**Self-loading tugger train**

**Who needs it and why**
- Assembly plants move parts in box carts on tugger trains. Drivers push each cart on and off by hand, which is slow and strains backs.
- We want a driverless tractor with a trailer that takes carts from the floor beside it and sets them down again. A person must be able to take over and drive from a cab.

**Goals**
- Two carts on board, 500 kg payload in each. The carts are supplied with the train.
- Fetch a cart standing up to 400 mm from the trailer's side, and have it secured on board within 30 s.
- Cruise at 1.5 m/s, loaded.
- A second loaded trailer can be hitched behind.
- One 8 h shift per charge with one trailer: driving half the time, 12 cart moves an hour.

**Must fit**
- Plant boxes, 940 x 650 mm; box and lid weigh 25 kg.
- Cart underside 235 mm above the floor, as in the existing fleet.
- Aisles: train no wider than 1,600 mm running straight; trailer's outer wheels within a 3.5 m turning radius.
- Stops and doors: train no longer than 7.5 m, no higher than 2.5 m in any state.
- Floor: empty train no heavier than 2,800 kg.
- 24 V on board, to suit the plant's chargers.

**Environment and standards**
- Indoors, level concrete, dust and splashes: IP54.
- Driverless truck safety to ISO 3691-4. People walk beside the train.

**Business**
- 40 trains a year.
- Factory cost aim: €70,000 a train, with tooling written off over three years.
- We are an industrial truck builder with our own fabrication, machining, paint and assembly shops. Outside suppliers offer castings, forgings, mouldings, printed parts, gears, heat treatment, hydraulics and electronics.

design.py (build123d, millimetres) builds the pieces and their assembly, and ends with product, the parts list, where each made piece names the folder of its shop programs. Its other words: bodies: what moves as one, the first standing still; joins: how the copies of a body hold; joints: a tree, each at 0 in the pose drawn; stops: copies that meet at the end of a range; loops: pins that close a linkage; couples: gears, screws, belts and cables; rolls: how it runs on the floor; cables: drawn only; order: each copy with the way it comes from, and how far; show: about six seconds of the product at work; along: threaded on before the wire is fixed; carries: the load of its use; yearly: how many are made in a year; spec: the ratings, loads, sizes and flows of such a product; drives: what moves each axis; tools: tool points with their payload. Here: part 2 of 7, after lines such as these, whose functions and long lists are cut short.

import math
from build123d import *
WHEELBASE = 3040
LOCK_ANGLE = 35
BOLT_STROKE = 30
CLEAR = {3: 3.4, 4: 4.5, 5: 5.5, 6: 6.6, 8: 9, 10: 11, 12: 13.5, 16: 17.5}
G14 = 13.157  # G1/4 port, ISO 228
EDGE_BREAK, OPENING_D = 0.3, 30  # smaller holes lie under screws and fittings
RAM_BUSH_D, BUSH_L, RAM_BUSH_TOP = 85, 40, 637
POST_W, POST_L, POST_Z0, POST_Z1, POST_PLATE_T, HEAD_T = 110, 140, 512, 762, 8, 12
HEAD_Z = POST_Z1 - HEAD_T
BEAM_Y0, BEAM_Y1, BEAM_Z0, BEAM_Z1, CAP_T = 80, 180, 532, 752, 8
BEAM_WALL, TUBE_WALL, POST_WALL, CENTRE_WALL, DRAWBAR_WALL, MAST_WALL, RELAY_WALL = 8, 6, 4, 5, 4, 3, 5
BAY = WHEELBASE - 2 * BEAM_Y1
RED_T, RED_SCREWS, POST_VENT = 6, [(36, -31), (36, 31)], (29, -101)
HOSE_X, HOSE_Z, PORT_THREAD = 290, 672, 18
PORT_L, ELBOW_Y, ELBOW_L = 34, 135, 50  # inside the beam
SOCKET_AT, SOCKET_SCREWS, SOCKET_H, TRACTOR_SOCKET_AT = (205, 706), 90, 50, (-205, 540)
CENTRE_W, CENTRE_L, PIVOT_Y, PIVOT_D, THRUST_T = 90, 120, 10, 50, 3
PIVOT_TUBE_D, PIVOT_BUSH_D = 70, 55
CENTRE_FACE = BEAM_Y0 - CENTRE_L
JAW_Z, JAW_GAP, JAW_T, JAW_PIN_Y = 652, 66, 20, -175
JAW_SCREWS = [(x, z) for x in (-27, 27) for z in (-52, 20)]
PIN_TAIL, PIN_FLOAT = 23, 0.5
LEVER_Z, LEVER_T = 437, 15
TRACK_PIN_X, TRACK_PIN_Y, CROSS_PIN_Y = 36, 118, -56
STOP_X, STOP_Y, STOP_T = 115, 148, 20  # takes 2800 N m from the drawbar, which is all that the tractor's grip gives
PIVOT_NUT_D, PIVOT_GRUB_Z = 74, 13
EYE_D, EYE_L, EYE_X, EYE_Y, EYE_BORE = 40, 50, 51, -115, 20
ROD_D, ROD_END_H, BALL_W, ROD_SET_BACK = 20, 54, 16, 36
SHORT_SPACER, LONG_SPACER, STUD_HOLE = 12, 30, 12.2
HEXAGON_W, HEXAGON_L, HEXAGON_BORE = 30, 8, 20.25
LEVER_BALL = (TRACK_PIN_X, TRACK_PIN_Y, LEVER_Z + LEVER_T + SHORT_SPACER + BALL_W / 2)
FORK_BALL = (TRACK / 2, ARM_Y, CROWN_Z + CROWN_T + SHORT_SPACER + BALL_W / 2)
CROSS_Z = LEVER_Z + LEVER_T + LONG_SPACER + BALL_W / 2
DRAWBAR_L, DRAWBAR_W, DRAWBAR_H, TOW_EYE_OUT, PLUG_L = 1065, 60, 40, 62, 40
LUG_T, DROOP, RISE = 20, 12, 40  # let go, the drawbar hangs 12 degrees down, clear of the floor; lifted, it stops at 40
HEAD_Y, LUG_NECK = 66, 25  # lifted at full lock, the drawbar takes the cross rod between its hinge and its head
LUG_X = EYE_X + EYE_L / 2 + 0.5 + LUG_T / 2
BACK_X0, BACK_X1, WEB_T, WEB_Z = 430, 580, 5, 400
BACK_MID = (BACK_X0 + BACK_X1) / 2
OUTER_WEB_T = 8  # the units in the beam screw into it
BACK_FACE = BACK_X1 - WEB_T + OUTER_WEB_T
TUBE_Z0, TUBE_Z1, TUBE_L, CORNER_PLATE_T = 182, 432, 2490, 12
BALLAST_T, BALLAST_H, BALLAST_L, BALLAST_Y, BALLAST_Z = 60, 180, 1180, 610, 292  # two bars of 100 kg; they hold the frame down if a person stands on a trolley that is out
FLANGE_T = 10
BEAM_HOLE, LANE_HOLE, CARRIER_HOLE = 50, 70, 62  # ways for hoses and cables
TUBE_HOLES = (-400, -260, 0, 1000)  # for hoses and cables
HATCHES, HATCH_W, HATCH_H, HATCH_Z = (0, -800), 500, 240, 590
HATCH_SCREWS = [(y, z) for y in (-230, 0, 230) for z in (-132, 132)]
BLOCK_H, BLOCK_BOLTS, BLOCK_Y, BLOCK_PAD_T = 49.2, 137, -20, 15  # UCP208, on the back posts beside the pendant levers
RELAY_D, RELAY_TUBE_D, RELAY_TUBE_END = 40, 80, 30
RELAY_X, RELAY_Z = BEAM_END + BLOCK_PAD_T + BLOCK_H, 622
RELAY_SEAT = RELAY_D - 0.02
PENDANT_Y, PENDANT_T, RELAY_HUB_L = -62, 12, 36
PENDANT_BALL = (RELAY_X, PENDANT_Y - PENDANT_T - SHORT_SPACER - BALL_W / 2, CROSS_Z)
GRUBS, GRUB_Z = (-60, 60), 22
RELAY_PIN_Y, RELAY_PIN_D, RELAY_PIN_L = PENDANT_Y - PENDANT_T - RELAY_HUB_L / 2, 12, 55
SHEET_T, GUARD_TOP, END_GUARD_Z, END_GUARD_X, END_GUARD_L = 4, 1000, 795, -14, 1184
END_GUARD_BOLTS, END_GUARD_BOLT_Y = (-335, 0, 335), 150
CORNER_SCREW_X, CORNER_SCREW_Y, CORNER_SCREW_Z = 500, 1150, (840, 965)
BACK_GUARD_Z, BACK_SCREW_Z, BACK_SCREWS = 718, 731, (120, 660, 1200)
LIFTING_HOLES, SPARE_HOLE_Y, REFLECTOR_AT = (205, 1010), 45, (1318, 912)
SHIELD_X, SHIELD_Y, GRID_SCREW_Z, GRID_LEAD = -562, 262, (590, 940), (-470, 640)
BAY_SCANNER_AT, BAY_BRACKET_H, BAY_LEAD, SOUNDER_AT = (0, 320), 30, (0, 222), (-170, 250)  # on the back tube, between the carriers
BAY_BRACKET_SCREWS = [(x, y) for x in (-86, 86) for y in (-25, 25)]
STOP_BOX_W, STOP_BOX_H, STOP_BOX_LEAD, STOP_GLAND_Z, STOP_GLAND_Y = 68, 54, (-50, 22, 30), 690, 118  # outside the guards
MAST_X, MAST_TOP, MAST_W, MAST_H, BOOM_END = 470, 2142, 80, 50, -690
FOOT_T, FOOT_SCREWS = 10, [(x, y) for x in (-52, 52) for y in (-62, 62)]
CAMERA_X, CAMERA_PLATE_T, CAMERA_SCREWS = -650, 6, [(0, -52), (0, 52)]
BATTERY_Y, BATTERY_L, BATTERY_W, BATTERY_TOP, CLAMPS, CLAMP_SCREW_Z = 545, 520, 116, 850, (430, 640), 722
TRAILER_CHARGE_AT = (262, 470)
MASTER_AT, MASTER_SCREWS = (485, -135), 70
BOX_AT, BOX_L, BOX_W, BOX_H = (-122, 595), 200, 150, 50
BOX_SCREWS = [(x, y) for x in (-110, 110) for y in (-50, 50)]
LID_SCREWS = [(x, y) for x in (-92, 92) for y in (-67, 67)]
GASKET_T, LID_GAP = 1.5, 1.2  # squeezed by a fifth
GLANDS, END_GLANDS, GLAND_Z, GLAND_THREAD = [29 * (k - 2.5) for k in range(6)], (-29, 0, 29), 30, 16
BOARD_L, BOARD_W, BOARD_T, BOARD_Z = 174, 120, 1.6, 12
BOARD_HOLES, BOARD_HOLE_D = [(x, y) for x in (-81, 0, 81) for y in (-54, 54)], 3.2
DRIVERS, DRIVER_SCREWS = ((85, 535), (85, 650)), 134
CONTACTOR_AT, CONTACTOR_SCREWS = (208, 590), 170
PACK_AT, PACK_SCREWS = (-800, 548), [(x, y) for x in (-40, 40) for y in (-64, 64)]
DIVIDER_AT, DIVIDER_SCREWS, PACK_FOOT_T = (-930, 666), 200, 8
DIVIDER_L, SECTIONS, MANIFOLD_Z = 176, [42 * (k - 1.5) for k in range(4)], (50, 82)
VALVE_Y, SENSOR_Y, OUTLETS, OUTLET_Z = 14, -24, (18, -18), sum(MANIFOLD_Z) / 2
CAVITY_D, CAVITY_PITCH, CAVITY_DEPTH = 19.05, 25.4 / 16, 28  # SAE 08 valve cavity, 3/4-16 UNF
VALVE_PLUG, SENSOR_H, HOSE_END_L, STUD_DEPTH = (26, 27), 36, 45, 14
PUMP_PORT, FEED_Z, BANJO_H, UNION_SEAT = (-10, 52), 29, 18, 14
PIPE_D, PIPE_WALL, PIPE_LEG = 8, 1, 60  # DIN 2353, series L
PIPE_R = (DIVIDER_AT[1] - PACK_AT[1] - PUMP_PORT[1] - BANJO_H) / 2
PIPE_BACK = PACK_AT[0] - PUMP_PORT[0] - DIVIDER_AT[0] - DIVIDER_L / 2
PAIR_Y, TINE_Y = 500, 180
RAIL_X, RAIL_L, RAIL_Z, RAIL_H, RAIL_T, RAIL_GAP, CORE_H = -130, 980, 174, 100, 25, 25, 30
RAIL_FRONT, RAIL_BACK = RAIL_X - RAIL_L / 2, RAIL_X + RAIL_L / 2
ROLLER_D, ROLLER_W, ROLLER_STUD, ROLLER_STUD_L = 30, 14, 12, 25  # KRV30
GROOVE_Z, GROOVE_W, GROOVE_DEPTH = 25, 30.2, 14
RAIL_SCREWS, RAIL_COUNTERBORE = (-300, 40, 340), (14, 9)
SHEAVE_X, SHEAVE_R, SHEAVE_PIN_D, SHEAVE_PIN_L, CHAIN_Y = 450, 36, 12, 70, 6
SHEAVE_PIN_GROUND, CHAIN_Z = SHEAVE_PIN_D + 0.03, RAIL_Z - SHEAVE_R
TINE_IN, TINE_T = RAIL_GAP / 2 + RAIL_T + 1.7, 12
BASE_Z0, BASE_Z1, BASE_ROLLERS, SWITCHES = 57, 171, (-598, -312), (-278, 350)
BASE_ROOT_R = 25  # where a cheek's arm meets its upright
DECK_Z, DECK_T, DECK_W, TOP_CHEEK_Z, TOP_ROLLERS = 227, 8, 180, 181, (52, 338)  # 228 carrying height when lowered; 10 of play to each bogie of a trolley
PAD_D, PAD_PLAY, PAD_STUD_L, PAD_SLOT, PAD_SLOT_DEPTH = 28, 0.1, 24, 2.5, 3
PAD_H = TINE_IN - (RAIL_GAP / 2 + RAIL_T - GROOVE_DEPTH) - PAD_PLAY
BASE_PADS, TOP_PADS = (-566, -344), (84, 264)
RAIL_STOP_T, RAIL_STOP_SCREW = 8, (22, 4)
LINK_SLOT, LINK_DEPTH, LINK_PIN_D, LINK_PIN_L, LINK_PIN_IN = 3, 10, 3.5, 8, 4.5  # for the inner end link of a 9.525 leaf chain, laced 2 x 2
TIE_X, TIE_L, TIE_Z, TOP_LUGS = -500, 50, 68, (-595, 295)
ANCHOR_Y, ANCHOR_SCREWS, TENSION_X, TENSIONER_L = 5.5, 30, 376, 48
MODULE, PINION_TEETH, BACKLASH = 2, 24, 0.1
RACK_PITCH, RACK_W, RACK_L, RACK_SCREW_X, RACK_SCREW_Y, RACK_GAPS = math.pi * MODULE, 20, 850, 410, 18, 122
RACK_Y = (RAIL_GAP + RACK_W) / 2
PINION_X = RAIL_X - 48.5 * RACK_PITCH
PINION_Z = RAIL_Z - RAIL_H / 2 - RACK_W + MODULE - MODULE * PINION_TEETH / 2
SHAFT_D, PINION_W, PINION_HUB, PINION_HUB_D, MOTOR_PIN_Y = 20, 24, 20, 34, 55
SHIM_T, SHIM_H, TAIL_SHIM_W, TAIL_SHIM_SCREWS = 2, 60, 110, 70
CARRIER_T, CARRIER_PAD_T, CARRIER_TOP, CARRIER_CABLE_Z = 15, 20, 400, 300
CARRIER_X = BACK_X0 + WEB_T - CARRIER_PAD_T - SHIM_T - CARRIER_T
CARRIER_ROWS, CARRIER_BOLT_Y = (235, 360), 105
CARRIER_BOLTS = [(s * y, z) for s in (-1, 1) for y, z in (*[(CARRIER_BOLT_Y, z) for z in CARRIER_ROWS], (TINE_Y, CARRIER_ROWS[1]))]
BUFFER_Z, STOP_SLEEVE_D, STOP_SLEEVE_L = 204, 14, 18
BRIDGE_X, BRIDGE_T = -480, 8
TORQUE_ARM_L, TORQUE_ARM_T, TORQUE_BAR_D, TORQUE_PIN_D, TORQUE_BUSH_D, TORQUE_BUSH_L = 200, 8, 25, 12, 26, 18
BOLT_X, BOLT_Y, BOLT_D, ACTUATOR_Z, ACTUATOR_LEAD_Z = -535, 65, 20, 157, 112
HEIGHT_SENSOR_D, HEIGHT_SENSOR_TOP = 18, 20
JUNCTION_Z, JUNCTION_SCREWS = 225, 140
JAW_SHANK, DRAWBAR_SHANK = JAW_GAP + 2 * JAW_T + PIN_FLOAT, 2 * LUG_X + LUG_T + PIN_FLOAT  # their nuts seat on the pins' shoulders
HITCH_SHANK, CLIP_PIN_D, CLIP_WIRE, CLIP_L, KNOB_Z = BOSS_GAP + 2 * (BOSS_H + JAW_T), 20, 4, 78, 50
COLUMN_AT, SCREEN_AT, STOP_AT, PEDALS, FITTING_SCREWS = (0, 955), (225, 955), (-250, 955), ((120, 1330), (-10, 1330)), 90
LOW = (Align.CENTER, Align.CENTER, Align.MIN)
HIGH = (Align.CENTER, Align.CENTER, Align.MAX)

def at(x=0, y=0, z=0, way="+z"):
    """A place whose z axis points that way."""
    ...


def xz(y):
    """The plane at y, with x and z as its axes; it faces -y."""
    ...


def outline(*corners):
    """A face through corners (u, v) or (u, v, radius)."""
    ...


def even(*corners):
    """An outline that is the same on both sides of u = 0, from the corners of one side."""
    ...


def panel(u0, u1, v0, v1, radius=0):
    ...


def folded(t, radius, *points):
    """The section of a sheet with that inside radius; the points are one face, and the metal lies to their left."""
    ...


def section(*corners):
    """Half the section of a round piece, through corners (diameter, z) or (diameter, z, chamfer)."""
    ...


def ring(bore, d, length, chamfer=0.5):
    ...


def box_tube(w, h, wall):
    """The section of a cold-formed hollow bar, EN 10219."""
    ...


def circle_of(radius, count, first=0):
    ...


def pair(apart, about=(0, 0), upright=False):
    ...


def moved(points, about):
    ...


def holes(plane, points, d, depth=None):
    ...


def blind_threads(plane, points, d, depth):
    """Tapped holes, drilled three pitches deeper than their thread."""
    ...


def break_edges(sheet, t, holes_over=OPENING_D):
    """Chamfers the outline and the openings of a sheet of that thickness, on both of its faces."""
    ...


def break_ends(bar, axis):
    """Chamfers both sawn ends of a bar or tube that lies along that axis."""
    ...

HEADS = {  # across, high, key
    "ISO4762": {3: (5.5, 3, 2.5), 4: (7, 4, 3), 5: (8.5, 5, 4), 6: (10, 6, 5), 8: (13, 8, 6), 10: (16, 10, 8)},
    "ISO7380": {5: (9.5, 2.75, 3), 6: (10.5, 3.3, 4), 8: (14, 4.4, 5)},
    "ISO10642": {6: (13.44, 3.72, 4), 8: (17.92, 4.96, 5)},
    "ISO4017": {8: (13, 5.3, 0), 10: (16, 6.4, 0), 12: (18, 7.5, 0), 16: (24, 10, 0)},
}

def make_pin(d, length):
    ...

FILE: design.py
def make_relay_guard(broken=True):
    wide, rear, high = 228, -144, (HEAD_Z - POST_Z0) / 2
    with BuildPart() as guard:
        extrude(folded(RED_T, 9, (wide, -40), (wide, rear), (0, rear), (0, 52)), high, both=True)
        for s in (-1, 1):
            extrude(xz(0) * outline((-20, s * 46), (30, s * 46, 10), (135, s * high), (135, s * (high + 9)), (-20, s * (high + 9))), 200, both=True, mode=Mode.SUBTRACT)
        holes(Plane.YZ, RED_SCREWS, CLEAR[8], 8)
        if broken:
            break_edges(guard, RED_T)
    return guard.part


def make_centre_post():
    with BuildPart() as post:
        extrude(Plane.XY.offset(POST_Z0 + POST_PLATE_T) * Pos(0, BEAM_Y0 - CENTRE_L / 2) * box_tube(CENTRE_W, CENTRE_L, CENTRE_WALL), POST_Z1 - POST_Z0 - 2 * POST_PLATE_T)
        holes(xz(CENTRE_FACE), moved(JAW_SCREWS, (0, JAW_Z)), CLEAR[8], 7)
    return post.part


def make_centre_plate():
    with BuildPart() as plate:
        extrude(panel(-CENTRE_W / 2, CENTRE_W / 2, CENTRE_FACE, BEAM_Y0, 10), POST_PLATE_T)
        holes(Plane.XY, [(0, PIVOT_Y)], 64.4)
    return plate.part


def make_pivot_tube(stock=0):
    half, seat = (POST_Z1 - POST_Z0) / 2, PIVOT_BUSH_D - 2 * stock
    side = [(PIVOT_D + 2, half - BUSH_L), (seat, half - BUSH_L), (seat, half, 0.5 + stock), (64, half, 0.5), (64, half - POST_PLATE_T), (PIVOT_TUBE_D, half - POST_PLATE_T)]
    with BuildPart() as tube:
        revolve(section(*side, *[(c[0], -c[1], *c[2:]) for c in reversed(side)]), Axis.Z)
    return tube.part


def make_lock_stop():
    """It hangs from the end beam, astride the steering lever's tail."""
    tip, bridge = LEVER_Z + 2, BEAM_Z0 - 25
    with BuildPart() as stop:
        extrude(Plane.XZ * even((STOP_X, bridge, 10), (STOP_X, tip, 2), (STOP_X + 25, tip, 8), (STOP_X + 60, BEAM_Z0)), STOP_T / 2, both=True)
    return stop.part


def make_jaw_plate():
    with BuildPart() as plate:
        extrude(Plane.XZ * panel(-42, 42, -67, 67, 5), 10)
        holes(Plane.XZ, JAW_SCREWS, CLEAR[8])
    return plate.part


def make_jaw_bar():
    root = CENTRE_FACE - 10
    with BuildPart() as bar:
        extrude(even((17, root), (17, JAW_PIN_Y + 45, 30), (22, JAW_PIN_Y + 15, 30), (22, JAW_PIN_Y - 27, 21)), JAW_T / 2, both=True)
        holes(Plane.XY, [(0, JAW_PIN_Y)], 22.5)
    return bar.part


def headed_pin(d, shank):
    """A pin with an M16 tail for its lock nut, and a thread relief at the shoulder."""
    tip = -shank - PIN_TAIL
    with BuildPart() as pin:
        revolve(section((0, tip), (16, tip, 1.5), (16, -shank - 4), (13, -shank - 4), (13, -shank), (d, -shank, 0.3), (d, 0), (d + 12, 0, 0.5), (d + 12, 12, 2), (0, 12)), Axis.Z)
        holes(Plane.YZ, [(0, 6)], 5)  # for a tommy bar
    return pin.part


def make_jaw_pin():
    return headed_pin(22, JAW_SHANK)


def make_drawbar_pin():
    return headed_pin(EYE_BORE - 0.3, DRAWBAR_SHANK)


def make_hitch_pin():
    """A drop pin, drawn by its knob; a clip through the tail keeps it in."""
    tip, top = -HITCH_SHANK - 20, KNOB_Z + 16
    with BuildPart() as pin:
        revolve(section((0, tip), (CLIP_PIN_D, tip, 4), (CLIP_PIN_D, -HITCH_SHANK - 2), (24.8, 3 - HITCH_SHANK), (24.8, 0), (37, 0, 0.5), (37, 12, 2), (16, 12), (16, KNOB_Z, 0.5), (7.6, KNOB_Z), (7.6, KNOB_Z + 4),
                        (10, KNOB_Z + 4), (10, top, 1), (0, top)), Axis.Z)
        holes(Plane.YZ, [(0, -HITCH_SHANK - 8)], CLIP_WIRE + 0.5)
    return pin.part


def make_hitch_knob():
    with BuildPart() as knob:
        with Locations((0, 0, 17)):
            Sphere(20)
        split(bisect_by=Plane.XY)
        holes(Plane.XY, [(0, 0)], 10, 19)
    return knob.part


def make_hitch_clip():
    """Its straight leg lies on x, through the pin."""
    grip, loop, bend, y = (CLIP_PIN_D + CLIP_WIRE) / 2 + 0.05, 2.4 * CLIP_WIRE, 2 * CLIP_WIRE, 3.2 * CLIP_WIRE
    x = math.sqrt((grip + bend) ** 2 - y ** 2)
    back = -x - math.sqrt((bend + loop) ** 2 - (y - loop) ** 2)
    f, g, tip = loop / (loop + bend), grip / (grip + bend), CLIP_L + back - loop - CLIP_WIRE / 2
    with BuildPart() as clip:
        with BuildLine() as wire:
            last = Line((tip, 0), (back, 0))
            for end in ((back - f * (x + back), loop + f * (y - loop)), (-g * x, g * y), (g * x, g * y), (x + 0.77 * bend, y - 0.64 * bend)):
                last = TangentArc(last @ 1, end, tangent=last % 1)
        with BuildSketch(Plane((tip, 0, 0), z_dir=(-1, 0, 0))):
            Circle(CLIP_WIRE / 2)
        sweep(path=wire.line)
    return clip.part


def make_socket():
    with BuildPart() as socket:
        extrude(panel(-54, 54, -30, 30, 6), 5)
        extrude(panel(-28, 28, -24, 24, 5), SOCKET_H)
        with Locations((0, 0, SOCKET_H - 19)):
            Box(20, 60, 31, align=LOW)  # locking lever
        with Locations((0, 0, SOCKET_H)):
            Box(20, 54, 12, align=LOW, mode=Mode.SUBTRACT)
        extrude(Plane.XY.offset(SOCKET_H) * plug_insert(0.1), -20, mode=Mode.SUBTRACT)
        holes(Plane.XY, pair(SOCKET_SCREWS), CLEAR[6], 6)
    return socket.part


def plug_insert(play=0):
    """One corner is cut off as its key."""
    x, y = 22 + play, 18 + play
    return outline((-x, -y, 2), (x, -y, 2), (x, y - 8), (x - 8, y), (-x, y, 2))


def make_plug():
    with BuildPart() as plug:
        extrude(panel(-31, 31, -27, 27, 6), 85)
        extrude(plug_insert(), -18)
        with Locations((0, 0, 85)):
            Cylinder(12, 16, align=LOW)
        with Locations(at(-31, 0, 50, "-x")):
            Cylinder(24, 8, align=LOW)
    return plug.part


def make_charge_socket():
    with BuildPart() as socket:
        extrude(panel(-54, 54, -24, 24, 6), 5)
        extrude(panel(-36, 36, -20, 20, 6), 60)
        holes(Plane.XY.offset(60), pair(30), 14, 30)
        extrude(Plane.XY.offset(60) * panel(24, 36, 10, 20), -30, mode=Mode.SUBTRACT)  # keyway: the plug fits one way only
        holes(Plane.XY, pair(SOCKET_SCREWS), CLEAR[6], 6)
    return socket.part


def make_coupler():
    with BuildPart() as coupler:
        with BuildSketch():
            RegularPolygon(12, 6, major_radius=False)
        extrude(amount=14)
        revolve(section((0, -PORT_L), (PORT_THREAD, -PORT_L, 1), (PORT_THREAD, 30), (24, 30), (24, 56), (21, 56), (21, 62), (28, 62, 1), (28, 96, 3), (0, 96)), Axis.Z)
    return coupler.part


# Steering

def make_steering_lever():
    rear, lock = EYE_Y + EYE_D / 2, math.radians(LOCK_ANGLE)
    tail = [(x, PIVOT_Y + (STOP_X - x * math.cos(lock)) / math.sin(lock), r) for x, r in ((56, 20), (7, 5))]  # at full lock its flank lies flat on the lock stop
    with BuildPart() as lever:
        extrude(even((28, rear + 11, 3), (28, rear), (EYE_X + EYE_L / 2, rear), (EYE_X + EYE_L / 2, rear + 25, 15), (56, -20, 60), *tail), LEVER_T)
        holes(Plane.XY, [(0, PIVOT_Y)], PIVOT_D + 0.4)
        holes(Plane.XY, [*pair(2 * TRACK_PIN_X, (0, TRACK_PIN_Y)), (0, CROSS_PIN_Y)], STUD_HOLE)
    return lever.part


def make_pivot_shaft():
    foot, shoulder, d = LEVER_Z + LEVER_T, POST_Z0 - THRUST_T - 0.1, PIVOT_D - 0.12
    with BuildPart() as shaft:
        revolve(section((0, LEVER_Z + 2), (PIVOT_D, LEVER_Z + 2, 1), (PIVOT_D, foot), (68, foot, 0.5), (68, shoulder, 1), (d, shoulder), (d, POST_Z1 + 2, 0.5), (45, POST_Z1 + 2), (45, POST_Z1 + 34, 1.2), (0, POST_Z1 + 34)), Axis.Z)
    return shaft.part


def make_thrust_washer():
    with BuildPart() as washer:
        Cylinder(34, THRUST_T, align=LOW)
        Hole(PIVOT_D / 2 + 0.3)
    return washer.part


def make_pivot_nut():
    with BuildPart() as nut:
        revolve(section((46, 0), (PIVOT_NUT_D, 0, 1), (PIVOT_NUT_D, 24, 1), (45, 24), (45, 3), (46, 3)), Axis.Z)
        holes(Plane.YZ.offset(PIVOT_NUT_D / 2), [(0, PIVOT_GRUB_Z)], 6, 8)  # for a hook spanner
        holes(Plane.YZ.offset(-PIVOT_NUT_D / 2), [(0, PIVOT_GRUB_Z)], 8, 18)  # a set screw locks the end play
    return nut.part


def make_pivot_cap():
    """Its bead is drawn free, 0.4 into the thread."""
    with BuildPart() as cap:
        revolve(section((45, 0), (66, 0), (66, 17, 2), (0, 17), (0, 12), (45, 12), (45, 5), (44.2, 4), (44.2, 1.5)), Axis.Z)
    return cap.part


def make_hinge_eye():
    with BuildPart() as eye:
        revolve(ring(EYE_BORE, EYE_D, EYE_L, 1), Axis.Z)
    return eye.part


def make_rod_end(d=12, head=32, width=12, ball=22.23, reach=ROD_END_H):
    """The ball's centre is the origin and its bore lies along z; the stud points to -x."""
    with BuildPart() as body:
        revolve(section((0, -width / 2), (head, -width / 2, 1.5), (head, width / 2, 1.5), (0, width / 2)), Axis.Z)
        with Locations(at(-ball / 2 - 2, way="-x")):
            Cylinder(d / 2, reach - ball / 2 - 2, align=LOW, rotation=(0, 0, 45))
        Sphere(ball / 2 + 0.03, mode=Mode.SUBTRACT)
    return body.part


def make_rod_ball(bore=12, width=BALL_W, ball=22.23):
    with BuildPart() as part:
        Sphere(ball / 2)
        Box(ball + 1, ball + 1, width, mode=Mode.INTERSECT)
        Hole(bore / 2)
    return part.part


def tie_rod(a, b):
    length = round(math.dist(a, b) - 2 * ROD_SET_BACK)
    with BuildPart() as rod:
        Cylinder(ROD_D / 2, length, rotation=(0, 90, 0))
        for s in (-1, 1):
            blind_threads(Plane.YZ.offset(s * length / 2), [(0, 0)], 12, 26)
    return rod.part


def make_track_rod():
    return tie_rod(LEVER_BALL, FORK_BALL)


def make_cross_rod():
    return tie_rod((0, CROSS_PIN_Y, CROSS_Z), PENDANT_BALL)


def ball_spacer(foot, high):
    """Its wide foot takes the rod's bending moment off the bolt."""
    with BuildPart() as spacer:
        revolve(section((STUD_HOLE, 0, 0.3), (foot, 0, 0.5), (foot, 5), (17, high - 1), (17, high, 0.3), (STUD_HOLE, high)), Axis.Z)
    return spacer.part


def make_short_spacer():
    return ball_spacer(26, SHORT_SPACER)


def make_long_spacer():
    return ball_spacer(32, LONG_SPACER)


def make_rod_hexagon():
    """A spanner holds the rod here while its lock nuts are tightened."""
    with BuildPart() as hexagon:
        with BuildSketch():
            RegularPolygon(HEXAGON_W / 2, 6, major_radius=False)
        extrude(amount=HEXAGON_L / 2, both=True)
        Hole(HEXAGON_BORE / 2)
    return hexagon.part


def make_relay_tube():
    with BuildPart() as tube:
        with BuildSketch(Plane.XZ):
            Circle(RELAY_TUBE_D / 2)
            Circle(RELAY_TUBE_D / 2 - RELAY_WALL, mode=Mode.SUBTRACT)
        extrude(amount=WHEELBASE / 2 - RELAY_TUBE_END, both=True)
    return tube.part


def make_relay_stub():
    tip, shoulder, spigot, collar = PENDANT_Y - PENDANT_T - RELAY_HUB_L, BLOCK_Y + 30.5, RELAY_TUBE_D - 2 * RELAY_WALL - 0.4, RELAY_TUBE_END - 6
    with BuildPart() as stub:
        revolve(section((0, tip), (RELAY_SEAT, tip, 1), (RELAY_SEAT, shoulder), (50, shoulder, 0.5), (50, collar), (RELAY_TUBE_D, collar, 1), (RELAY_TUBE_D, RELAY_TUBE_END), (spigot, RELAY_TUBE_END),
                        (spigot, RELAY_TUBE_END + 20, 1), (0, RELAY_TUBE_END + 20)), Axis.Z)
        holes(Plane.XZ, [(0, RELAY_PIN_Y)], RELAY_PIN_D)
    return stub.part


def make_bearing_pad():
    with BuildPart() as pad:
        extrude(Plane.YZ * panel(-30, 30, -100, 100, 6), BLOCK_PAD_T)
        holes(Plane.YZ, pair(BLOCK_BOLTS, upright=True), 16)
    return pad.part


def make_pendant_lever():
    """Its slim end swings under the red guard at full lock."""
    drop = RELAY_Z - CROSS_Z
    with BuildPart() as lever:
        extrude(Plane.XZ * even((15, -drop - 18, 14), (15, -drop + 18, 60), (42, 37, 32)), PENDANT_T)
        holes(Plane.XZ, [(0, 0)], 52.4)
        holes(Plane.XZ, [(0, -drop)], STUD_HOLE)
    return lever.part


def make_relay_hub():
    bore = RELAY_D + 0.04
    with BuildPart() as hub:
        revolve(section((bore, 1 - PENDANT_T, 0.5), (52, 1 - PENDANT_T, 0.5), (52, 0), (58, 0), (58, RELAY_HUB_L, 1), (bore, RELAY_HUB_L, 0.5)), Axis.Z)
        holes(Plane.XZ, [(0, RELAY_HUB_L / 2)], RELAY_PIN_D)
    return hub.part


def make_pillow_block():
    """The foot lies on x = -BLOCK_H, and the shaft along y."""
    with BuildPart() as block:
        extrude(Plane.XZ * panel(-BLOCK_H, 18 - BLOCK_H, -92, 92), 27, both=True)
        extrude(Plane.XZ * outline((-BLOCK_H, -49), (49, -49, 49), (49, 49, 49), (-BLOCK_H, 49)), 17, both=True)
        holes(Plane.XZ, [(0, 0)], 53.1)
        with Locations(at(way="+y")):
            Cylinder(33.05, 12.2, mode=Mode.SUBTRACT)
        holes(Plane.YZ, pair(BLOCK_BOLTS, upright=True), 17)
    return block.part


def make_pillow_insert():
    with BuildPart() as insert:
        revolve(section((RELAY_D, -19), (53, -19), (53, -6), (66, -6), (66, 6), (53, 6), (53, 30), (RELAY_D, 30)), Axis.Z)
        for turn in GRUBS:
            holes(Plane(Rot(0, 0, turn) * at(RELAY_D / 2, 0, GRUB_Z, "+x")), [(0, 0)], 8, 8)
    return insert.part


def make_drawbar_head():
    with BuildPart() as head:
        Box(2 * LUG_X + LUG_T, DRAWBAR_H, DRAWBAR_H, align=(Align.CENTER, Align.MIN, Align.CENTER))
    return head.part


def make_drawbar_lug():
    """Its neck passes under the cross rod."""
    half = DRAWBAR_H / 2
    neck = LUG_NECK - half
    with BuildPart() as lug:
        extrude(Plane.YZ * outline((HEAD_Y, neck), (38, neck, 20), (10, half, 20), (-half, half, half), (-half, -half, half), (HEAD_Y, -half)), LUG_T / 2, both=True)
        holes(Plane.YZ, [(0, 0)], EYE_BORE)
    return lug.part


def make_drawbar_stop_lug():
    """Its hook comes up under the steering lever as the drawbar sinks, and its nose comes down on the lever as the drawbar rises."""
    hook = [Vector(y, z).rotate(Axis.Z, DROOP) for y, z in ((-24, -LEVER_T / 2), (-44, -LEVER_T / 2), (-44, -24))]
    nose = [Vector(y, z).rotate(Axis.Z, -RISE) for y, z in ((-40, 24), (-40, LEVER_T / 2), (-24, LEVER_T / 2))]
    half = DRAWBAR_H / 2
    with BuildPart() as lug:
        extrude(Plane.YZ * outline((HEAD_Y, half), (15, half, 30), *[(p.X, p.Y, r) for p, r in zip(nose + hook, (6, 2, 2, 2, 2, 6))], (0, -32, 30), (26, -half, 30), (HEAD_Y, -half)), LUG_T / 2, both=True)
        holes(Plane.YZ, [(0, 0)], EYE_BORE)
    return lug.part


def make_drawbar_tube():
    with BuildPart() as tube:
        extrude(xz(HEAD_Y + DRAWBAR_H) * box_tube(DRAWBAR_W, DRAWBAR_H, DRAWBAR_WALL), HEAD_Y + DRAWBAR_H - (DRAWBAR_L - TOW_EYE_OUT - PLUG_L))
    return tube.part


def make_drawbar_plug():
    with BuildPart() as plug:
        Box(DRAWBAR_W, DRAWBAR_H, PLUG_L, align=LOW)
        Hole(12)
    return plug.part


# Back beam

def make_back_tube():
    z, bay_side = (TUBE_Z0 + TUBE_Z1) / 2, Plane.YZ.offset(BACK_X0 + WEB_T)
    with BuildPart() as tube:
        extrude(Plane.XZ * Pos(BACK_MID, z) * box_tube(BACK_X1 - BACK_X0 - 2 * WEB_T, TUBE_Z1 - TUBE_Z0, TUBE_WALL), TUBE_L / 2, both=True)
        break_ends(tube, Axis.Y)
        holes(bay_side, [*pair(2 * PAIR_Y, (0, CARRIER_CABLE_Z)), *pair(TUBE_L - 110, (0, 275))], BEAM_HOLE, 8)
        holes(Plane.XY.offset(TUBE_Z1), [(BACK_MID, y) for y in TUBE_HOLES], BEAM_HOLE, 8)
        outer_faces = [tube.faces().sort_by(Axis.X)[0], tube.faces().sort_by(Axis.Z)[-1]]
        chamfer([e for f in outer_faces for w in f.inner_wires() for e in w.edges()], EDGE_BREAK)
        holes(bay_side, [p for s in (-1, 1) for p in moved(CARRIER_BOLTS, (s * PAIR_Y, 0))], CLEAR[16], 8)  # room for the bolts' tips
        holes(bay_side, [*moved(BAY_BRACKET_SCREWS, BAY_SCANNER_AT), *pair(FITTING_SCREWS, SOUNDER_AT)], 6, 8)
        holes(bay_side, [BAY_LEAD], GLAND_THREAD, 8)
        holes(bay_side, [SOUNDER_AT], 12, 8)
        holes(Plane.XY.offset(TUBE_Z0), [p for a in (-1, 1) for b in (-1, 1) for p in pair(TAIL_SHIM_SCREWS, (BACK_MID, a * PAIR_Y + b * TINE_Y))], 6, 8)
    return tube.part


def web_outline():
    step = TUBE_L / 2 + CORNER_PLATE_T
    return even((step, WEB_Z), (step, BEAM_Z0 - 60), (BAY / 2, BEAM_Z0), (BAY / 2, BEAM_Z1 - FLANGE_T))


def make_inner_web(broken=True):
    with BuildPart() as web:
        extrude(Plane.YZ * web_outline(), WEB_T)
        for y in HATCHES:
            extrude(Plane.YZ * Pos(y, HATCH_Z) * panel(-HATCH_W / 2, HATCH_W / 2, -HATCH_H / 2, HATCH_H / 2, 15), WEB_T, mode=Mode.SUBTRACT)
            holes(Plane.YZ, moved(HATCH_SCREWS, (y, HATCH_Z)), 5)
        holes(Plane.YZ, [(y, CLAMP_SCREW_Z) for y in CLAMPS], CLEAR[8])
        if broken:
            break_edges(web, WEB_T)
    return web.part


UNIT_HOLES = [*[p for d in DRIVERS for p in pair(DRIVER_SCREWS, d)], *pair(CONTACTOR_SCREWS, CONTACTOR_AT, True), *moved(BOX_SCREWS, BOX_AT)]
PACK_HOLES = [*moved(PACK_SCREWS, PACK_AT), *pair(DIVIDER_SCREWS, DIVIDER_AT)]


def make_outer_web(broken=True):
    with BuildPart() as web:
        extrude(Plane.YZ * web_outline(), OUTER_WEB_T)
        holes(Plane.YZ, [*[(s * y, BACK_SCREW_Z) for s in (-1, 1) for y in BACK_SCREWS], *PACK_HOLES], 8)
        holes(Plane.YZ, [*UNIT_HOLES, *pair(SOCKET_SCREWS, TRAILER_CHARGE_AT)], 6)
        holes(Plane.YZ, [TRAILER_CHARGE_AT], 25)
        holes(Plane.YZ, pair(2 * CORNER_SCREW_Y, (-STOP_BOX_LEAD[1], STOP_GLAND_Z)), GLAND_THREAD)
        if broken:
            break_edges(web, OUTER_WEB_T)
            mouths = web.edges().group_by(Axis.X)[-1].filter_by(lambda e: e.is_closed and 2 * e.radius <= GLAND_THREAD)
            chamfer(mouths, EDGE_BREAK)  # the tapped holes lie open on the outer face
    return web.part


def make_ballast():
    with BuildPart() as bar:
        Box(BALLAST_T, BALLAST_L, BALLAST_H, align=(Align.MIN, Align.CENTER, Align.CENTER))
        chamfer(bar.edges(), EDGE_BREAK)
    return bar.part


def make_top_flange(broken=True):
    with BuildPart() as flange:
        extrude(panel(BACK_X0, BACK_FACE, -BAY / 2, BAY / 2), FLANGE_T)
        extrude(Pos(BACK_MID, BATTERY_Y) * panel(-BATTERY_W / 2 - 1.5, BATTERY_W / 2 + 1.5, -BATTERY_L / 2 - 1.5, BATTERY_L / 2 + 1.5, 6), FLANGE_T, mode=Mode.SUBTRACT)
        holes(Plane.XY, moved(FOOT_SCREWS, (BACK_MID, 0)), 10)
        holes(Plane.XY, [(MAST_X, 0), MASTER_AT], 36)
        holes(Plane.XY, pair(MASTER_SCREWS, MASTER_AT), 6)
        if broken:
            break_edges(flange, FLANGE_T)
    return flange.part


def make_corner_plate():
    with BuildPart() as plate:
        extrude(Plane.XZ * panel(BACK_X0 + WEB_T, BACK_X1 - WEB_T, TUBE_Z0, BEAM_Z0 + 60), CORNER_PLATE_T / 2, both=True)
    return plate.part


def make_corner_floor():
    """It closes the back beam from below, between corner plate and end beam."""
    with BuildPart() as floor:
        Box(BACK_X1 - BACK_X0 - 2 * WEB_T, (BAY - TUBE_L) / 2 - CORNER_PLATE_T, WEB_T, align=LOW)
    return floor.part


def make_carrier_pad():
    with BuildPart() as pad:
        extrude(Plane.YZ * panel(-TINE_Y - 40, TINE_Y + 40, TUBE_Z0 + 2 * TUBE_WALL, WEB_Z - 8, 10), CARRIER_PAD_T)
        holes(Plane.YZ, CARRIER_BOLTS, 16)
        holes(Plane.YZ, pair(2 * TINE_Y, (0, BUFFER_Z)), CLEAR[8])  # room for the buffers' studs
        holes(Plane.YZ, [(0, CARRIER_CABLE_Z)], CARRIER_HOLE)
    return pad.part


def make_hatch_cover(broken=True):
    with BuildPart() as cover:
        extrude(panel(-HATCH_W / 2 - 15, HATCH_W / 2 + 15, -HATCH_H / 2 - 24, HATCH_H / 2 + 24, 12), 2)
        holes(Plane.XY, HATCH_SCREWS, CLEAR[5])
        if broken:
            break_edges(cover, 2)
    return cover.part


# Guards and mast

def make_end_guard(broken=True):
    half, flange = END_GUARD_L / 2, END_GUARD_L / 2 - 42
    with BuildPart() as guard:
        extrude(Plane.YZ * folded(SHEET_T, 5, (END_GUARD_BOLT_Y - 16, END_GUARD_Z), (BEAM_Y1, END_GUARD_Z), (BEAM_Y1, GUARD_TOP)), half, both=True)
        for s in (-1, 1):
            extrude(xz(0) * panel(s * flange, s * (half + 1), END_GUARD_Z - 1, END_GUARD_Z + 12), -2 * BEAM_Y1, mode=Mode.SUBTRACT)
        fillet(guard.edges().filter_by(Axis.Z).group_by(Axis.Y)[0], 12)
        holes(Plane.XY, [(x, END_GUARD_BOLT_Y) for x in END_GUARD_BOLTS], CLEAR[8])
        holes(Plane.XZ, [(s * CORNER_SCREW_X, z) for s in (-1, 1) for z in CORNER_SCREW_Z], CLEAR[6])
        if broken:
            break_edges(guard, SHEET_T)
    return guard.part


def make_guard_spacer():
    with BuildPart() as spacer:
        revolve(ring(CLEAR[8], 28, END_GUARD_Z - BEAM_Z1, 1), Axis.Z)
    return spacer.part


def make_back_guard(broken=True):
    with BuildPart() as guard:
        extrude(Plane.YZ * outline((1, BACK_GUARD_Z), (BAY / 2 - 2, BACK_GUARD_Z), (BAY / 2 - 2, GUARD_TOP), (1, GUARD_TOP, 45)), SHEET_T / 2, both=True)
        holes(Plane.YZ, [(y, 922) for y in LIFTING_HOLES], 65)
        holes(Plane.YZ, [(y, BACK_SCREW_Z) for y in BACK_SCREWS], CLEAR[8])
        holes(Plane.YZ, [(y, z) for y in (SPARE_HOLE_Y, CORNER_SCREW_Y) for z in CORNER_SCREW_Z], CLEAR[6])
        if broken:
            break_edges(guard, SHEET_T)
    return guard.part


def make_corner_angle():
    """The origin is the inside corner, half way between the screws."""
    spread = CORNER_SCREW_Z[1] - CORNER_SCREW_Z[0]
    along_end, along_back = BACK_FACE + SHEET_T - END_GUARD_X - CORNER_SCREW_X, BAY / 2 + SHEET_T - CORNER_SCREW_Y
    with BuildPart() as angle:
        extrude(folded(SHEET_T, 5, (0, along_back + 25), (0, 0), (-along_end - 28, 0)), GUARD_TOP - sum(CORNER_SCREW_Z) / 2, both=True)
        holes(Plane.XZ, pair(spread, (-along_end, 0), True), CLEAR[6])
        holes(Plane.YZ, pair(spread, (along_back, 0), True), CLEAR[6])
    return angle.part


def make_side_reflector():
    with BuildPart() as reflector:
        extrude(panel(-25, 25, -15, 15, 4), 6)
        chamfer(reflector.edges().group_by(Axis.Z)[-1], 2)
    return reflector.part


def make_grid_shield(broken=True):
    foot, top, tip = BEAM_Z0 + 5, GUARD_TOP - 8, SHIELD_Y + 32
    with BuildPart() as shield:
        extrude(Plane.XY.offset(foot) * folded(3, 3, (SHIELD_X, tip), (SHIELD_X, BEAM_Y1), (END_GUARD_X - CORNER_SCREW_X + 18, BEAM_Y1)), top - foot)
        extrude(Plane.YZ * outline((tip - 35, top), (tip, top - 35), (tip, top)), 2 * SHIELD_X, mode=Mode.SUBTRACT)
        holes(Plane.XZ, [(END_GUARD_X - CORNER_SCREW_X, z) for z in CORNER_SCREW_Z], CLEAR[6])
        holes(Plane.YZ.offset(SHIELD_X), [(SHIELD_Y, z) for z in GRID_SCREW_Z], CLEAR[6])
        if broken:
            break_edges(shield, 3)
    return shield.part


def make_light_grid():
    with BuildPart() as grid:
        extrude(Plane.XY.offset(GRID_SCREW_Z[0] - 20) * panel(0, 28, -18, 18, 4), GRID_SCREW_Z[1] - GRID_SCREW_Z[0] + 36)
        holes(Plane.YZ, [(0, z) for z in GRID_SCREW_Z], 6, 12)
    return grid.part

def mitred_tube(length):
    """Its long side runs from z = 0 to length, on +x."""
    with BuildPart() as tube:
        extrude(box_tube(MAST_H, MAST_W, MAST_WALL), length)
        split(bisect_by=Plane((0, 0, length - MAST_H / 2), z_dir=(1, 0, -1)))
    return tube.part


def make_mast():
    return mitred_tube(MAST_TOP - BEAM_Z1 - FOOT_T)


def make_boom():
    with BuildPart() as boom:
        add(mitred_tube(MAST_X + MAST_H / 2 - BOOM_END))
        holes(Plane.YZ.offset(-MAST_H / 2), [(0, CAMERA_X - BOOM_END)], 20, 5)
    return boom.part


def make_mast_foot():
    with BuildPart() as foot:
        extrude(panel(-70, 70, -80, 80, 10), FOOT_T)
        holes(Plane.XY, FOOT_SCREWS, CLEAR[10])
        holes(Plane.XY, [(MAST_X - BACK_MID, 0)], 36)
    return foot.part


def make_camera_plate():
    with BuildPart() as plate:
        Cylinder(64, CAMERA_PLATE_T, align=HIGH)
        Hole(10)
        holes(Plane.XY, CAMERA_SCREWS, 5)
    return plate.part


def make_camera():
    with BuildPart() as camera:
        revolve(section((0, 0), (116, 0), (116, 4), (92, 4), (88, 24), (66, 34), (0, 34)), Axis.Z)
        with Locations((0, 0, 34)):
            Sphere(24, arc_size1=0, align=LOW)
        holes(Plane.XY, CAMERA_SCREWS, CLEAR[5])
    return camera.part


def make_boom_plug():
    """Its oversize ribs fold as it is knocked in, and are drawn as fitted."""
    w, h = MAST_H - 2 * MAST_WALL, MAST_W - 2 * MAST_WALL
    with BuildPart() as plug:
        extrude(panel(-MAST_H / 2, MAST_H / 2, -MAST_W / 2, MAST_W / 2, 6), -5)
        extrude(box_tube(w - 2.4, h - 2.4, 1.6), 17)
        for z in (3, 7, 11, 15):
            extrude(Plane.XY.offset(z) * panel(-w / 2, w / 2, -h / 2, h / 2, MAST_WALL) - panel(2 - w / 2, w / 2 - 2, 2 - h / 2, h / 2 - 2, 2), 0.9)
    return plug.part


# Electrics and hydraulics of the trailer

def make_battery():
    with BuildPart() as battery:
        extrude(panel(-BATTERY_W / 2, BATTERY_W / 2, -BATTERY_L / 2, BATTERY_L / 2, 8), BATTERY_TOP - TUBE_Z1)
        chamfer(battery.edges().group_by(Axis.Z)[-1], 4)
        with Locations((0, -BATTERY_L / 2, 270)):
            Box(60, 30, 36, mode=Mode.SUBTRACT)  # socket for the battery plug
        with Locations(*[(0, s * BATTERY_L / 2, BATTERY_TOP - TUBE_Z1 - 35) for s in (-1, 1)]):
            Box(90, 50, 28, mode=Mode.SUBTRACT)  # grips
        holes(Plane.XY.offset(BATTERY_TOP - TUBE_Z1), [(0, y - BATTERY_Y) for y in CLAMPS], 8, 16)  # for the clamps, or for lifting eyes
    return battery.part


def make_battery_clamp():
    with BuildPart() as clamp:
        extrude(Plane.XZ * folded(3, 3, (BACK_X0, CLAMP_SCREW_Z - 14), (BACK_X0, BATTERY_TOP), (BACK_MID + 14, BATTERY_TOP)), 13, both=True)
        holes(Plane.XY.offset(BATTERY_TOP), [(BACK_MID, 0)], CLEAR[8])
        holes(Plane.YZ.offset(BACK_X0), [(0, CLAMP_SCREW_Z)], CLEAR[8])
    return clamp.part


def make_master_switch():
    with BuildPart() as switch:
        extrude(panel(-44, 44, -30, 30, 8), 4)
        revolve(section((0, -30), (34, -30), (34, 0), (54, 0), (54, 34, 6), (0, 34)), Axis.Z)
        extrude(Plane.XY.offset(34) * panel(-7, 7, -32, 32, 5), 22)
        holes(Plane.XY, pair(MASTER_SCREWS), CLEAR[6])
    return switch.part


def make_unit(length, width, high, screws, fins=0):
    """A sealed electronic unit on a base plate, with a socket on its face."""
    with BuildPart() as unit:
        extrude(panel(-screws / 2 - 8, screws / 2 + 8, -width / 2, width / 2, 4), 4)
        extrude(panel(-length / 2, length / 2, -width / 2, width / 2, 6), high)
        extrude(Plane.XY.offset(high) * panel(-length / 3, length / 3, 6 - width / 2, 22 - width / 2, 3), 10)
        if fins:
            with Locations((0, width / 5, high)), GridLocations(length / (fins + 1), 0, fins, 1):
                Box(3, width / 2, 10, align=LOW)
        holes(Plane.XY, pair(screws), CLEAR[6])
    return unit.part


def make_power_pack():
    with BuildPart() as pack:
        extrude(panel(-52, 52, -74, 74, 5), PACK_FOOT_T)
        extrude(panel(-28, 28, -52, 52, 4), 118)  # pump and valve block
        with Locations(at(28, 0, 62, "+x")):
            Cylinder(52, 180, align=LOW)  # motor
        with Locations(at(-28, 0, 62, "-x")):
            Cylinder(52, 190, align=LOW)  # tank
        holes(Plane.XY, PACK_SCREWS, CLEAR[8])
        holes(xz(PUMP_PORT[1]), [(PUMP_PORT[0], FEED_Z)], G14, STUD_DEPTH)
    return pack.part


def make_flow_divider():
    """Four gear sections under a manifold. The hoses leave its ends, along the beam."""
    half, (low, top) = DIVIDER_L / 2, MANIFOLD_Z
    with BuildPart() as divider:
        extrude(panel(-DIVIDER_SCREWS / 2 - 12, DIVIDER_SCREWS / 2 + 12, -30, 30, 4), PACK_FOOT_T)
        extrude(panel(-half, half, -30, 30), low)
        extrude(Plane.XY.offset(low) * panel(-half, half, -40, 40, 2), top - low)
        holes(Plane.XY, pair(DIVIDER_SCREWS), CLEAR[8])
        holes(Plane.XY.offset(top), [(x, VALVE_Y) for x in SECTIONS], CAVITY_D, CAVITY_DEPTH)
        holes(Plane.XY.offset(top), [(x, SENSOR_Y) for x in SECTIONS], G14, STUD_DEPTH)
        holes(Plane.YZ.offset(-half), [(0, FEED_Z)], G14, STUD_DEPTH)
        for s in (-1, 1):
            holes(Plane.YZ.offset(s * half), [(y, OUTLET_Z) for y in OUTLETS], G14, STUD_DEPTH)
    return divider.part


def hexagon_stud(d=G14, screwed=11, across=19):
    """The threaded end and the hexagon of a fitting, which seats on z = 0."""
    revolve(section((0, -screwed), (d, -screwed, 0.8), (d, 0), (0, 0)), Axis.Z)
    extrude(outline(*circle_of(across / math.sqrt(3), 6)), 7)


def make_holding_valve():
    with BuildPart() as valve:
        hexagon_stud(CAVITY_D, CAVITY_DEPTH - 3, 24)
        revolve(section((0, 7), (36, 7, 1), (36, 46, 1), (16, 46), (16, 52, 1), (0, 52)), Axis.Z)  # coil and nut
        with Locations((0, VALVE_PLUG[0] - 6, VALVE_PLUG[1])):
            Box(16, 12, 18)
    return valve.part


def make_pressure_sensor():
    with BuildPart() as sensor:
        hexagon_stud()
        revolve(section((0, 7), (18, 7), (18, SENSOR_H - 8, 1), (12, SENSOR_H - 8), (12, SENSOR_H), (0, SENSOR_H)), Axis.Z)
    return sensor.part


def make_hose_end():
    with BuildPart() as end:
        hexagon_stud()
        revolve(section((0, 7), (12, 7), (12, 15), (16, 15, 1), (16, HOSE_END_L, 1), (0, HOSE_END_L)), Axis.Z)  # swivel and ferrule
        Hole(2.5)
    return end.part


def union_nut(plane):
    """The neck and nut of a cutting-ring union, with the pipe's socket."""
    with Locations(plane):
        Cylinder(7, UNION_SEAT, align=LOW)
    extrude(plane.offset(UNION_SEAT) * outline(*circle_of(17 / math.sqrt(3), 6)), 15)
    holes(plane.offset(UNION_SEAT + 15), [(0, 0)], PIPE_D, 15)


def make_pipe_union():
    with BuildPart() as union:
        hexagon_stud()
        union_nut(Plane.XY)
        Hole(PIPE_D / 2 - PIPE_WALL)
    return union.part


def make_banjo_union():
    """The pipe leaves along x."""
    side, bore = Plane(at(z=BANJO_H, way="+x")), PIPE_D - 2 * PIPE_WALL
    with BuildPart() as banjo:
        hexagon_stud()
        Box(22, 22, BANJO_H + 10, align=LOW)
        extrude(Plane.XY.offset(BANJO_H + 10) * outline(*circle_of(19 / math.sqrt(3), 6)), 7)
        union_nut(side)
        holes(side.offset(UNION_SEAT), [(0, 0)], bore, UNION_SEAT)
        holes(Plane.XY, [(0, 0)], bore + 1, BANJO_H + 5)
    return banjo.part


def make_feed_pipe():
    """From the pump's union, in a half turn, back to the divider's."""
    with BuildPart() as pipe:
        with BuildLine(Plane.XZ) as path:
            Line((0, 0), (PIPE_LEG, 0))
            CenterArc((PIPE_LEG, PIPE_R), PIPE_R, -90, 180)
            Line((PIPE_LEG, 2 * PIPE_R), (-PIPE_BACK, 2 * PIPE_R))
        with BuildSketch(Plane.YZ):
            Circle(PIPE_D / 2)
            Circle(PIPE_D / 2 - PIPE_WALL, mode=Mode.SUBTRACT)
        sweep(path=path.line)
    return pipe.part


def make_control_box():
    with BuildPart() as box:
        extrude(panel(-BOX_L / 2, BOX_L / 2, -BOX_W / 2, BOX_W / 2, 8), BOX_H)
        extrude(Plane.XY.offset(4) * panel(4 - BOX_L / 2, BOX_L / 2 - 4, 4 - BOX_W / 2, BOX_W / 2 - 4, 4), BOX_H, mode=Mode.SUBTRACT)
        with Locations(*LID_SCREWS):
            Cylinder(6, BOX_H, align=LOW)
            Cylinder(4, BOX_H + LID_GAP, align=LOW)  # the lid seats here
        with Locations(*BOARD_HOLES):
            Cylinder(3.5, BOARD_Z, align=LOW)
        with Locations(*BOX_SCREWS):
            Box(21, 20, 4, align=LOW)
        holes(Plane.XY, BOX_SCREWS, CLEAR[6])
        holes(Plane.XY.offset(BOX_H), LID_SCREWS, 3.6, 16)
        holes(Plane.XY.offset(BOARD_Z), BOARD_HOLES, 2.3, 9)
        holes(Plane.XZ, [(x, GLAND_Z) for x in GLANDS], GLAND_THREAD + 0.4)
        holes(Plane.YZ.offset(BOX_L / 2), [(y, GLAND_Z) for y in END_GLANDS], GLAND_THREAD + 0.4, 5)
    return box.part


def make_box_gasket():
    with BuildPart() as gasket:
        extrude(panel(-BOX_L / 2, BOX_L / 2, -BOX_W / 2, BOX_W / 2, 8), GASKET_T)
        extrude(even((BOX_L / 2 - 24, 5 - BOX_W / 2), (BOX_L / 2 - 5, 24 - BOX_W / 2), (BOX_L / 2 - 5, BOX_W / 2 - 24), (BOX_L / 2 - 24, BOX_W / 2 - 5)), GASKET_T, mode=Mode.SUBTRACT)
        holes(Plane.XY, LID_SCREWS, 8.6)
    return gasket.part


def make_box_lid():
    with BuildPart() as lid:
        extrude(panel(-BOX_L / 2, BOX_L / 2, -BOX_W / 2, BOX_W / 2, 8), 2)
        holes(Plane.XY, LID_SCREWS, 5.5)
    return lid.part


def make_cable_gland():
    with BuildPart() as gland:
        with BuildSketch():
            RegularPolygon(10, 6, major_radius=False)
        extrude(amount=5)
        revolve(section((0, -10), (GLAND_THREAD, -10, 0.8), (GLAND_THREAD, 0), (19, 0), (19, 20, 3), (0, 20)), Axis.Z)
        Hole(4.5)
    return gland.part


def make_controller_board():
    with BuildPart() as board:
        Box(BOARD_L, BOARD_W, BOARD_T, align=LOW)
        holes(Plane.XY, BOARD_HOLES, BOARD_HOLE_D)
    return board.part


# Telescopic forks

def make_base_cheek(broken=True):
    tail, heel, back = BACK_X1 - WEB_T, TUBE_Z0 - SHIM_T, CARRIER_X + CARRIER_T
    with BuildPart() as cheek:
        extrude(Plane.XZ * outline((RAIL_FRONT, 110, 10), (RAIL_FRONT + 32, BASE_Z0, 10), (tail - 110, BASE_Z0, 40), (tail, TUBE_Z0 - 40, 10), (tail, heel), (back + 15, heel), (back, TUBE_Z0),
                                   (CARRIER_X, TUBE_Z0), (CARRIER_X, CARRIER_TOP), (CARRIER_X - 20, CARRIER_TOP, 8), (RAIL_BACK + 8, 260), (RAIL_BACK + 8, BASE_Z1, BASE_ROOT_R), (RAIL_FRONT, BASE_Z1, 6)), TINE_T / 2, both=True)
        holes(Plane.XZ, [(x, RAIL_Z - GROOVE_Z) for x in (*BASE_ROLLERS, *BASE_PADS)], ROLLER_STUD)
        holes(Plane.XZ, [(PINION_X + TORQUE_ARM_L, PINION_Z)], 12)
        holes(Plane.XZ, [(x, RAIL_Z - RAIL_H / 2 + 5) for x in SWITCHES], 12)  # trip within 12 mm of each end
        holes(Plane.XZ, [(PINION_X, PINION_Z)], SHAFT_D + 3)
        if broken:
            break_edges(cheek, TINE_T, holes_over=0)
    return cheek.part


def make_carrier_plate(broken=True):
    with BuildPart() as plate:
        extrude(Plane.YZ * panel(-TINE_Y - 70, TINE_Y + 70, TUBE_Z0, CARRIER_TOP, 10), CARRIER_T)
        holes(Plane.YZ, CARRIER_BOLTS, CLEAR[16])
        holes(Plane.YZ, pair(2 * TINE_Y, (0, BUFFER_Z)), 8)
        holes(Plane.YZ, pair(JUNCTION_SCREWS, (0, JUNCTION_Z)), 6)
        holes(Plane.YZ, [(0, CARRIER_CABLE_Z)], CARRIER_HOLE)
        if broken:
            break_edges(plate, CARRIER_T)
    return plate.part


def make_carrier_shim():
    """It drops in over the slackened bolts. Leaves are stacked to suit, and drawn as one"""
    with BuildPart() as shim:
        extrude(Plane.YZ * panel(-TINE_Y - 40, TINE_Y + 40, -SHIM_H / 2, SHIM_H / 2, 5), SHIM_T)
        with BuildSketch(Plane.YZ):
            with Locations(*[(s * y, -SHIM_H / 2) for s in (-1, 1) for y in (CARRIER_BOLT_Y, TINE_Y)]):
                SlotCenterToCenter(SHIM_H, CLEAR[16], rotation=90)
        extrude(amount=SHIM_T, mode=Mode.SUBTRACT)
    return shim.part


def make_tail_shim():
    with BuildPart() as shim:
        extrude(panel(-TAIL_SHIM_W / 2, TAIL_SHIM_W / 2, -TAIL_SHIM_W / 2, TAIL_SHIM_W / 2, 3), SHIM_T)
        holes(Plane.XY, pair(TAIL_SHIM_SCREWS), CLEAR[6])
    return shim.part


def make_tine_tie():
    with BuildPart() as tie:
        Box(TIE_L, 2 * TINE_IN, TINE_T, align=LOW)
        holes(Plane.XY, pair(ANCHOR_SCREWS, (0, ANCHOR_Y)), CLEAR[6])
    return tie.part


def anchor_outline():
    half, top = TIE_L / 2, CHAIN_Z - TIE_Z - TINE_T + 9
    return Plane.XZ * outline((-half, 0), (half, 0), (half, top, 3), (3, top, 6), (-half, 26, 6))


def make_anchor_block():
    half, eye = TIE_L / 2, CHAIN_Z - TIE_Z - TINE_T
    with BuildPart() as block:
        extrude(anchor_outline(), TINE_T / 2, both=True)
        with BuildSketch(Plane.YZ.offset(half)):
            with Locations((CHAIN_Y - ANCHOR_Y, eye + LINK_DEPTH)), GridLocations((LINK_PIN_L + LINK_SLOT) / 2, 0, 3, 1):  # for the link, the pin's head and its clip
                SlotCenterToCenter(3 * LINK_DEPTH + 4, LINK_SLOT, rotation=90)
        extrude(amount=-LINK_DEPTH, mode=Mode.SUBTRACT)
        holes(Plane.XZ, [(half - LINK_PIN_IN, eye)], LINK_PIN_D)
        blind_threads(Plane.XY, pair(ANCHOR_SCREWS), 6, 12)
    return block.part


def make_tension_plate():
    with BuildPart() as plate:
        extrude(Plane.YZ * panel(-TINE_IN, TINE_IN, CHAIN_Z - 38, CHAIN_Z + 27), TINE_T)
        holes(Plane.YZ, [(-CHAIN_Y, CHAIN_Z)], CLEAR[8])
    return plate.part


def make_stop_block():
    with BuildPart() as block:
        Box(36, 28, TINE_T, align=(Align.MAX, Align.CENTER, Align.MIN))
    return block.part


def make_motor_bridge():
    with BuildPart() as bridge:
        extrude(Plane.XZ * folded(BRIDGE_T, 10, (BRIDGE_X, BASE_Z0), (BRIDGE_X, BASE_Z1), (BOLT_X - 40, BASE_Z1)), TINE_Y - TINE_IN - TINE_T, both=True)
        holes(Plane.YZ.offset(BRIDGE_X), pair(2 * BOLT_Y, (0, ACTUATOR_LEAD_Z)), 14)
        holes(Plane.XY, pair(2 * BOLT_Y, (BOLT_X, 0), True), 30.4)
        holes(Plane.XY, [(BOLT_X, 0)], HEIGHT_SENSOR_D)
    return bridge.part


def make_lock_sleeve():
    with BuildPart() as sleeve:
        revolve(section((24, ACTUATOR_Z), (30, ACTUATOR_Z, 0.5), (30, BASE_Z1), (34, BASE_Z1), (34, DECK_Z + 2, 2), (BOLT_D, DECK_Z + 2, 0.5), (BOLT_D, ACTUATOR_Z + 20), (22.5, ACTUATOR_Z + 20), (22.5, ACTUATOR_Z + 14), (24, ACTUATOR_Z + 14)), Axis.Z)
    return sleeve.part


def make_lock_bolt():
    foot, top = ACTUATOR_Z + 16, DECK_Z + 4
    with BuildPart() as bolt:
        revolve(section((0, foot), (BOLT_D - 0.15, foot, 0.5), (BOLT_D - 0.15, top, 5), (0, top)), Axis.Z)
        blind_threads(Plane.XY.offset(foot), [(0, 0)], 8, 16)
    return bolt.part


def make_lock_actuator():
    with BuildPart() as case:
        revolve(section((0, -95), (50, -95, 2), (50, 0, 2), (24, 0), (24, 12, 1), (12.1, 12), (12.1, -12), (22.1, -12), (22.1, -52 - BOLT_STROKE), (0, -52 - BOLT_STROKE)), Axis.Z)
    return case.part


def make_actuator_rod():
    with BuildPart() as rod:
        revolve(section((0, -52 - BOLT_STROKE), (22, -52 - BOLT_STROKE), (22, -12 - BOLT_STROKE), (12, -12 - BOLT_STROKE), (12, 16), (8, 16), (8, 29, 0.6), (0, 29)), Axis.Z)
    return rod.part


def make_cam_roller():
    """The stud's shoulder is z = 0, and the roller stands on +z."""
    side, top = 0.6, ROLLER_W + 1.2
    with BuildPart() as roller:
        revolve(section((0, -ROLLER_STUD_L), (ROLLER_STUD, -ROLLER_STUD_L, 0.8), (ROLLER_STUD, 0), (23, 0), (23, side), (ROLLER_D, side, 0.6), (ROLLER_D, top - side, 0.6), (23, top - side), (23, top), (0, top)), Axis.Z)
        with BuildSketch(Plane.XY.offset(top)):
            RegularPolygon(3, 6, major_radius=False)
        extrude(amount=-6, mode=Mode.SUBTRACT)
    return roller.part


def make_side_pad(slotted=True):
    """It screws through the cheek, whose inner face is z = 0; a screwdriver sets it, and a nut locks it."""
    with BuildPart() as pad:
        revolve(section((0, -PAD_STUD_L), (ROLLER_STUD, -PAD_STUD_L, 1.2), (ROLLER_STUD, 5), (PAD_D, 5, 0.5), (PAD_D, PAD_H, 1), (0, PAD_H)), Axis.Z)
        if slotted:
            with Locations((0, 0, -PAD_STUD_L)):
                Box(PAD_D, PAD_SLOT, 2 * PAD_SLOT_DEPTH, mode=Mode.SUBTRACT)
    return pad.part


def make_half_rail():
    face = RAIL_GAP / 2 + RAIL_T
    with BuildPart() as rail:
        extrude(Plane.YZ * panel(RAIL_GAP / 2, face, -RAIL_H / 2, RAIL_H / 2), RAIL_L / 2, both=True)
        with Locations((0, face, -GROOVE_Z), (0, face, GROOVE_Z)):
            Box(RAIL_L, 2 * GROOVE_DEPTH, GROOVE_W, mode=Mode.SUBTRACT)
        holes(xz(face), pair(2 * SHEAVE_X), SHEAVE_PIN_D)
        holes(xz(face), [(x, 0) for x in RAIL_SCREWS], CLEAR[8])
        holes(xz(face), [(x, 0) for x in RAIL_SCREWS], *RAIL_COUNTERBORE)
        blind_threads(Plane.XY.offset(-RAIL_H / 2), pair(2 * RACK_SCREW_X, (0, RACK_SCREW_Y)), 6, 14)
        for s in (-1, 1):
            blind_threads(Plane.YZ.offset(s * RAIL_L / 2), [RAIL_STOP_SCREW], 6, 14)
    return rail.part


def make_rail_core():
    with BuildPart() as core:
        Box(2 * SHEAVE_X - 120, RAIL_GAP, CORE_H)
        holes(Plane.XZ, [(s * x, 0) for s in (-1, 1) for x in RAIL_SCREWS], 8)
    return core.part


def make_rail_stop(drilled=True):
    """It closes the upper tracks at each end, so that the top rail stays on if a chain fails. Lug and chains pass above and below its web."""
    half, gap, (x, y) = RAIL_GAP / 2 + RAIL_T - 1, RAIL_GAP / 2 + 0.5, RAIL_STOP_SCREW
    with BuildPart() as stop:
        extrude(even((gap, 13, 2), (gap, -9, 2), (half, -9, 3), (half, 43, 3), (gap, 43, 2), (gap, 22, 2)), RAIL_STOP_T)
        if drilled:
            with Locations((-x, y, RAIL_STOP_T), (x, y, RAIL_STOP_T)):
                CounterSinkHole(CLEAR[6] / 2, HEADS["ISO10642"][6][0] / 2, counter_sink_angle=90)
    return stop.part


def make_rack():
    """Its back is z = 0, and its teeth point down."""
    slope, half = math.tan(math.radians(20)), RACK_PITCH / 4 + BACKLASH / 2
    line = MODULE - RACK_W
    gap = even((half + 2 * MODULE * slope, line - 2 * MODULE), (half - 1.25 * MODULE * slope, line + 1.25 * MODULE))
    with BuildPart() as rack:
        Box(RACK_L, RACK_W, RACK_W, align=HIGH)
        with BuildSketch(Plane.XZ):
            with GridLocations(RACK_PITCH, 0, RACK_GAPS, 1):
                add(gap)
        extrude(amount=RACK_W, both=True, mode=Mode.SUBTRACT)
        holes(Plane.XY, pair(2 * RACK_SCREW_X, (0, RACK_SCREW_Y - RACK_Y)), CLEAR[6])
    return rack.part


def make_stop_sleeve():
    with BuildPart() as sleeve:
        revolve(ring(CLEAR[6], STOP_SLEEVE_D, STOP_SLEEVE_L), Axis.Z)
    return sleeve.part


def make_sheave():
    half, tread, rim = RAIL_GAP / 2 - 0.2, 2 * SHEAVE_R - 8, 2 * SHEAVE_R + 4
    with BuildPart() as sheave:
        revolve(section((12.1, -half, 0.3), (22, -half, 0.5), (22, 0.5), (rim, 0.5), (rim, CHAIN_Y - 4.2), (tread, CHAIN_Y - 4.2), (tread, CHAIN_Y + 4.2), (rim, CHAIN_Y + 4.2), (rim, half - 0.8),
                        (22, half - 0.8), (22, half), (12.1, half, 0.3)), Axis.Z)
    return sheave.part


def make_sheave_pin():
    return make_pin(SHEAVE_PIN_GROUND, SHEAVE_PIN_L)
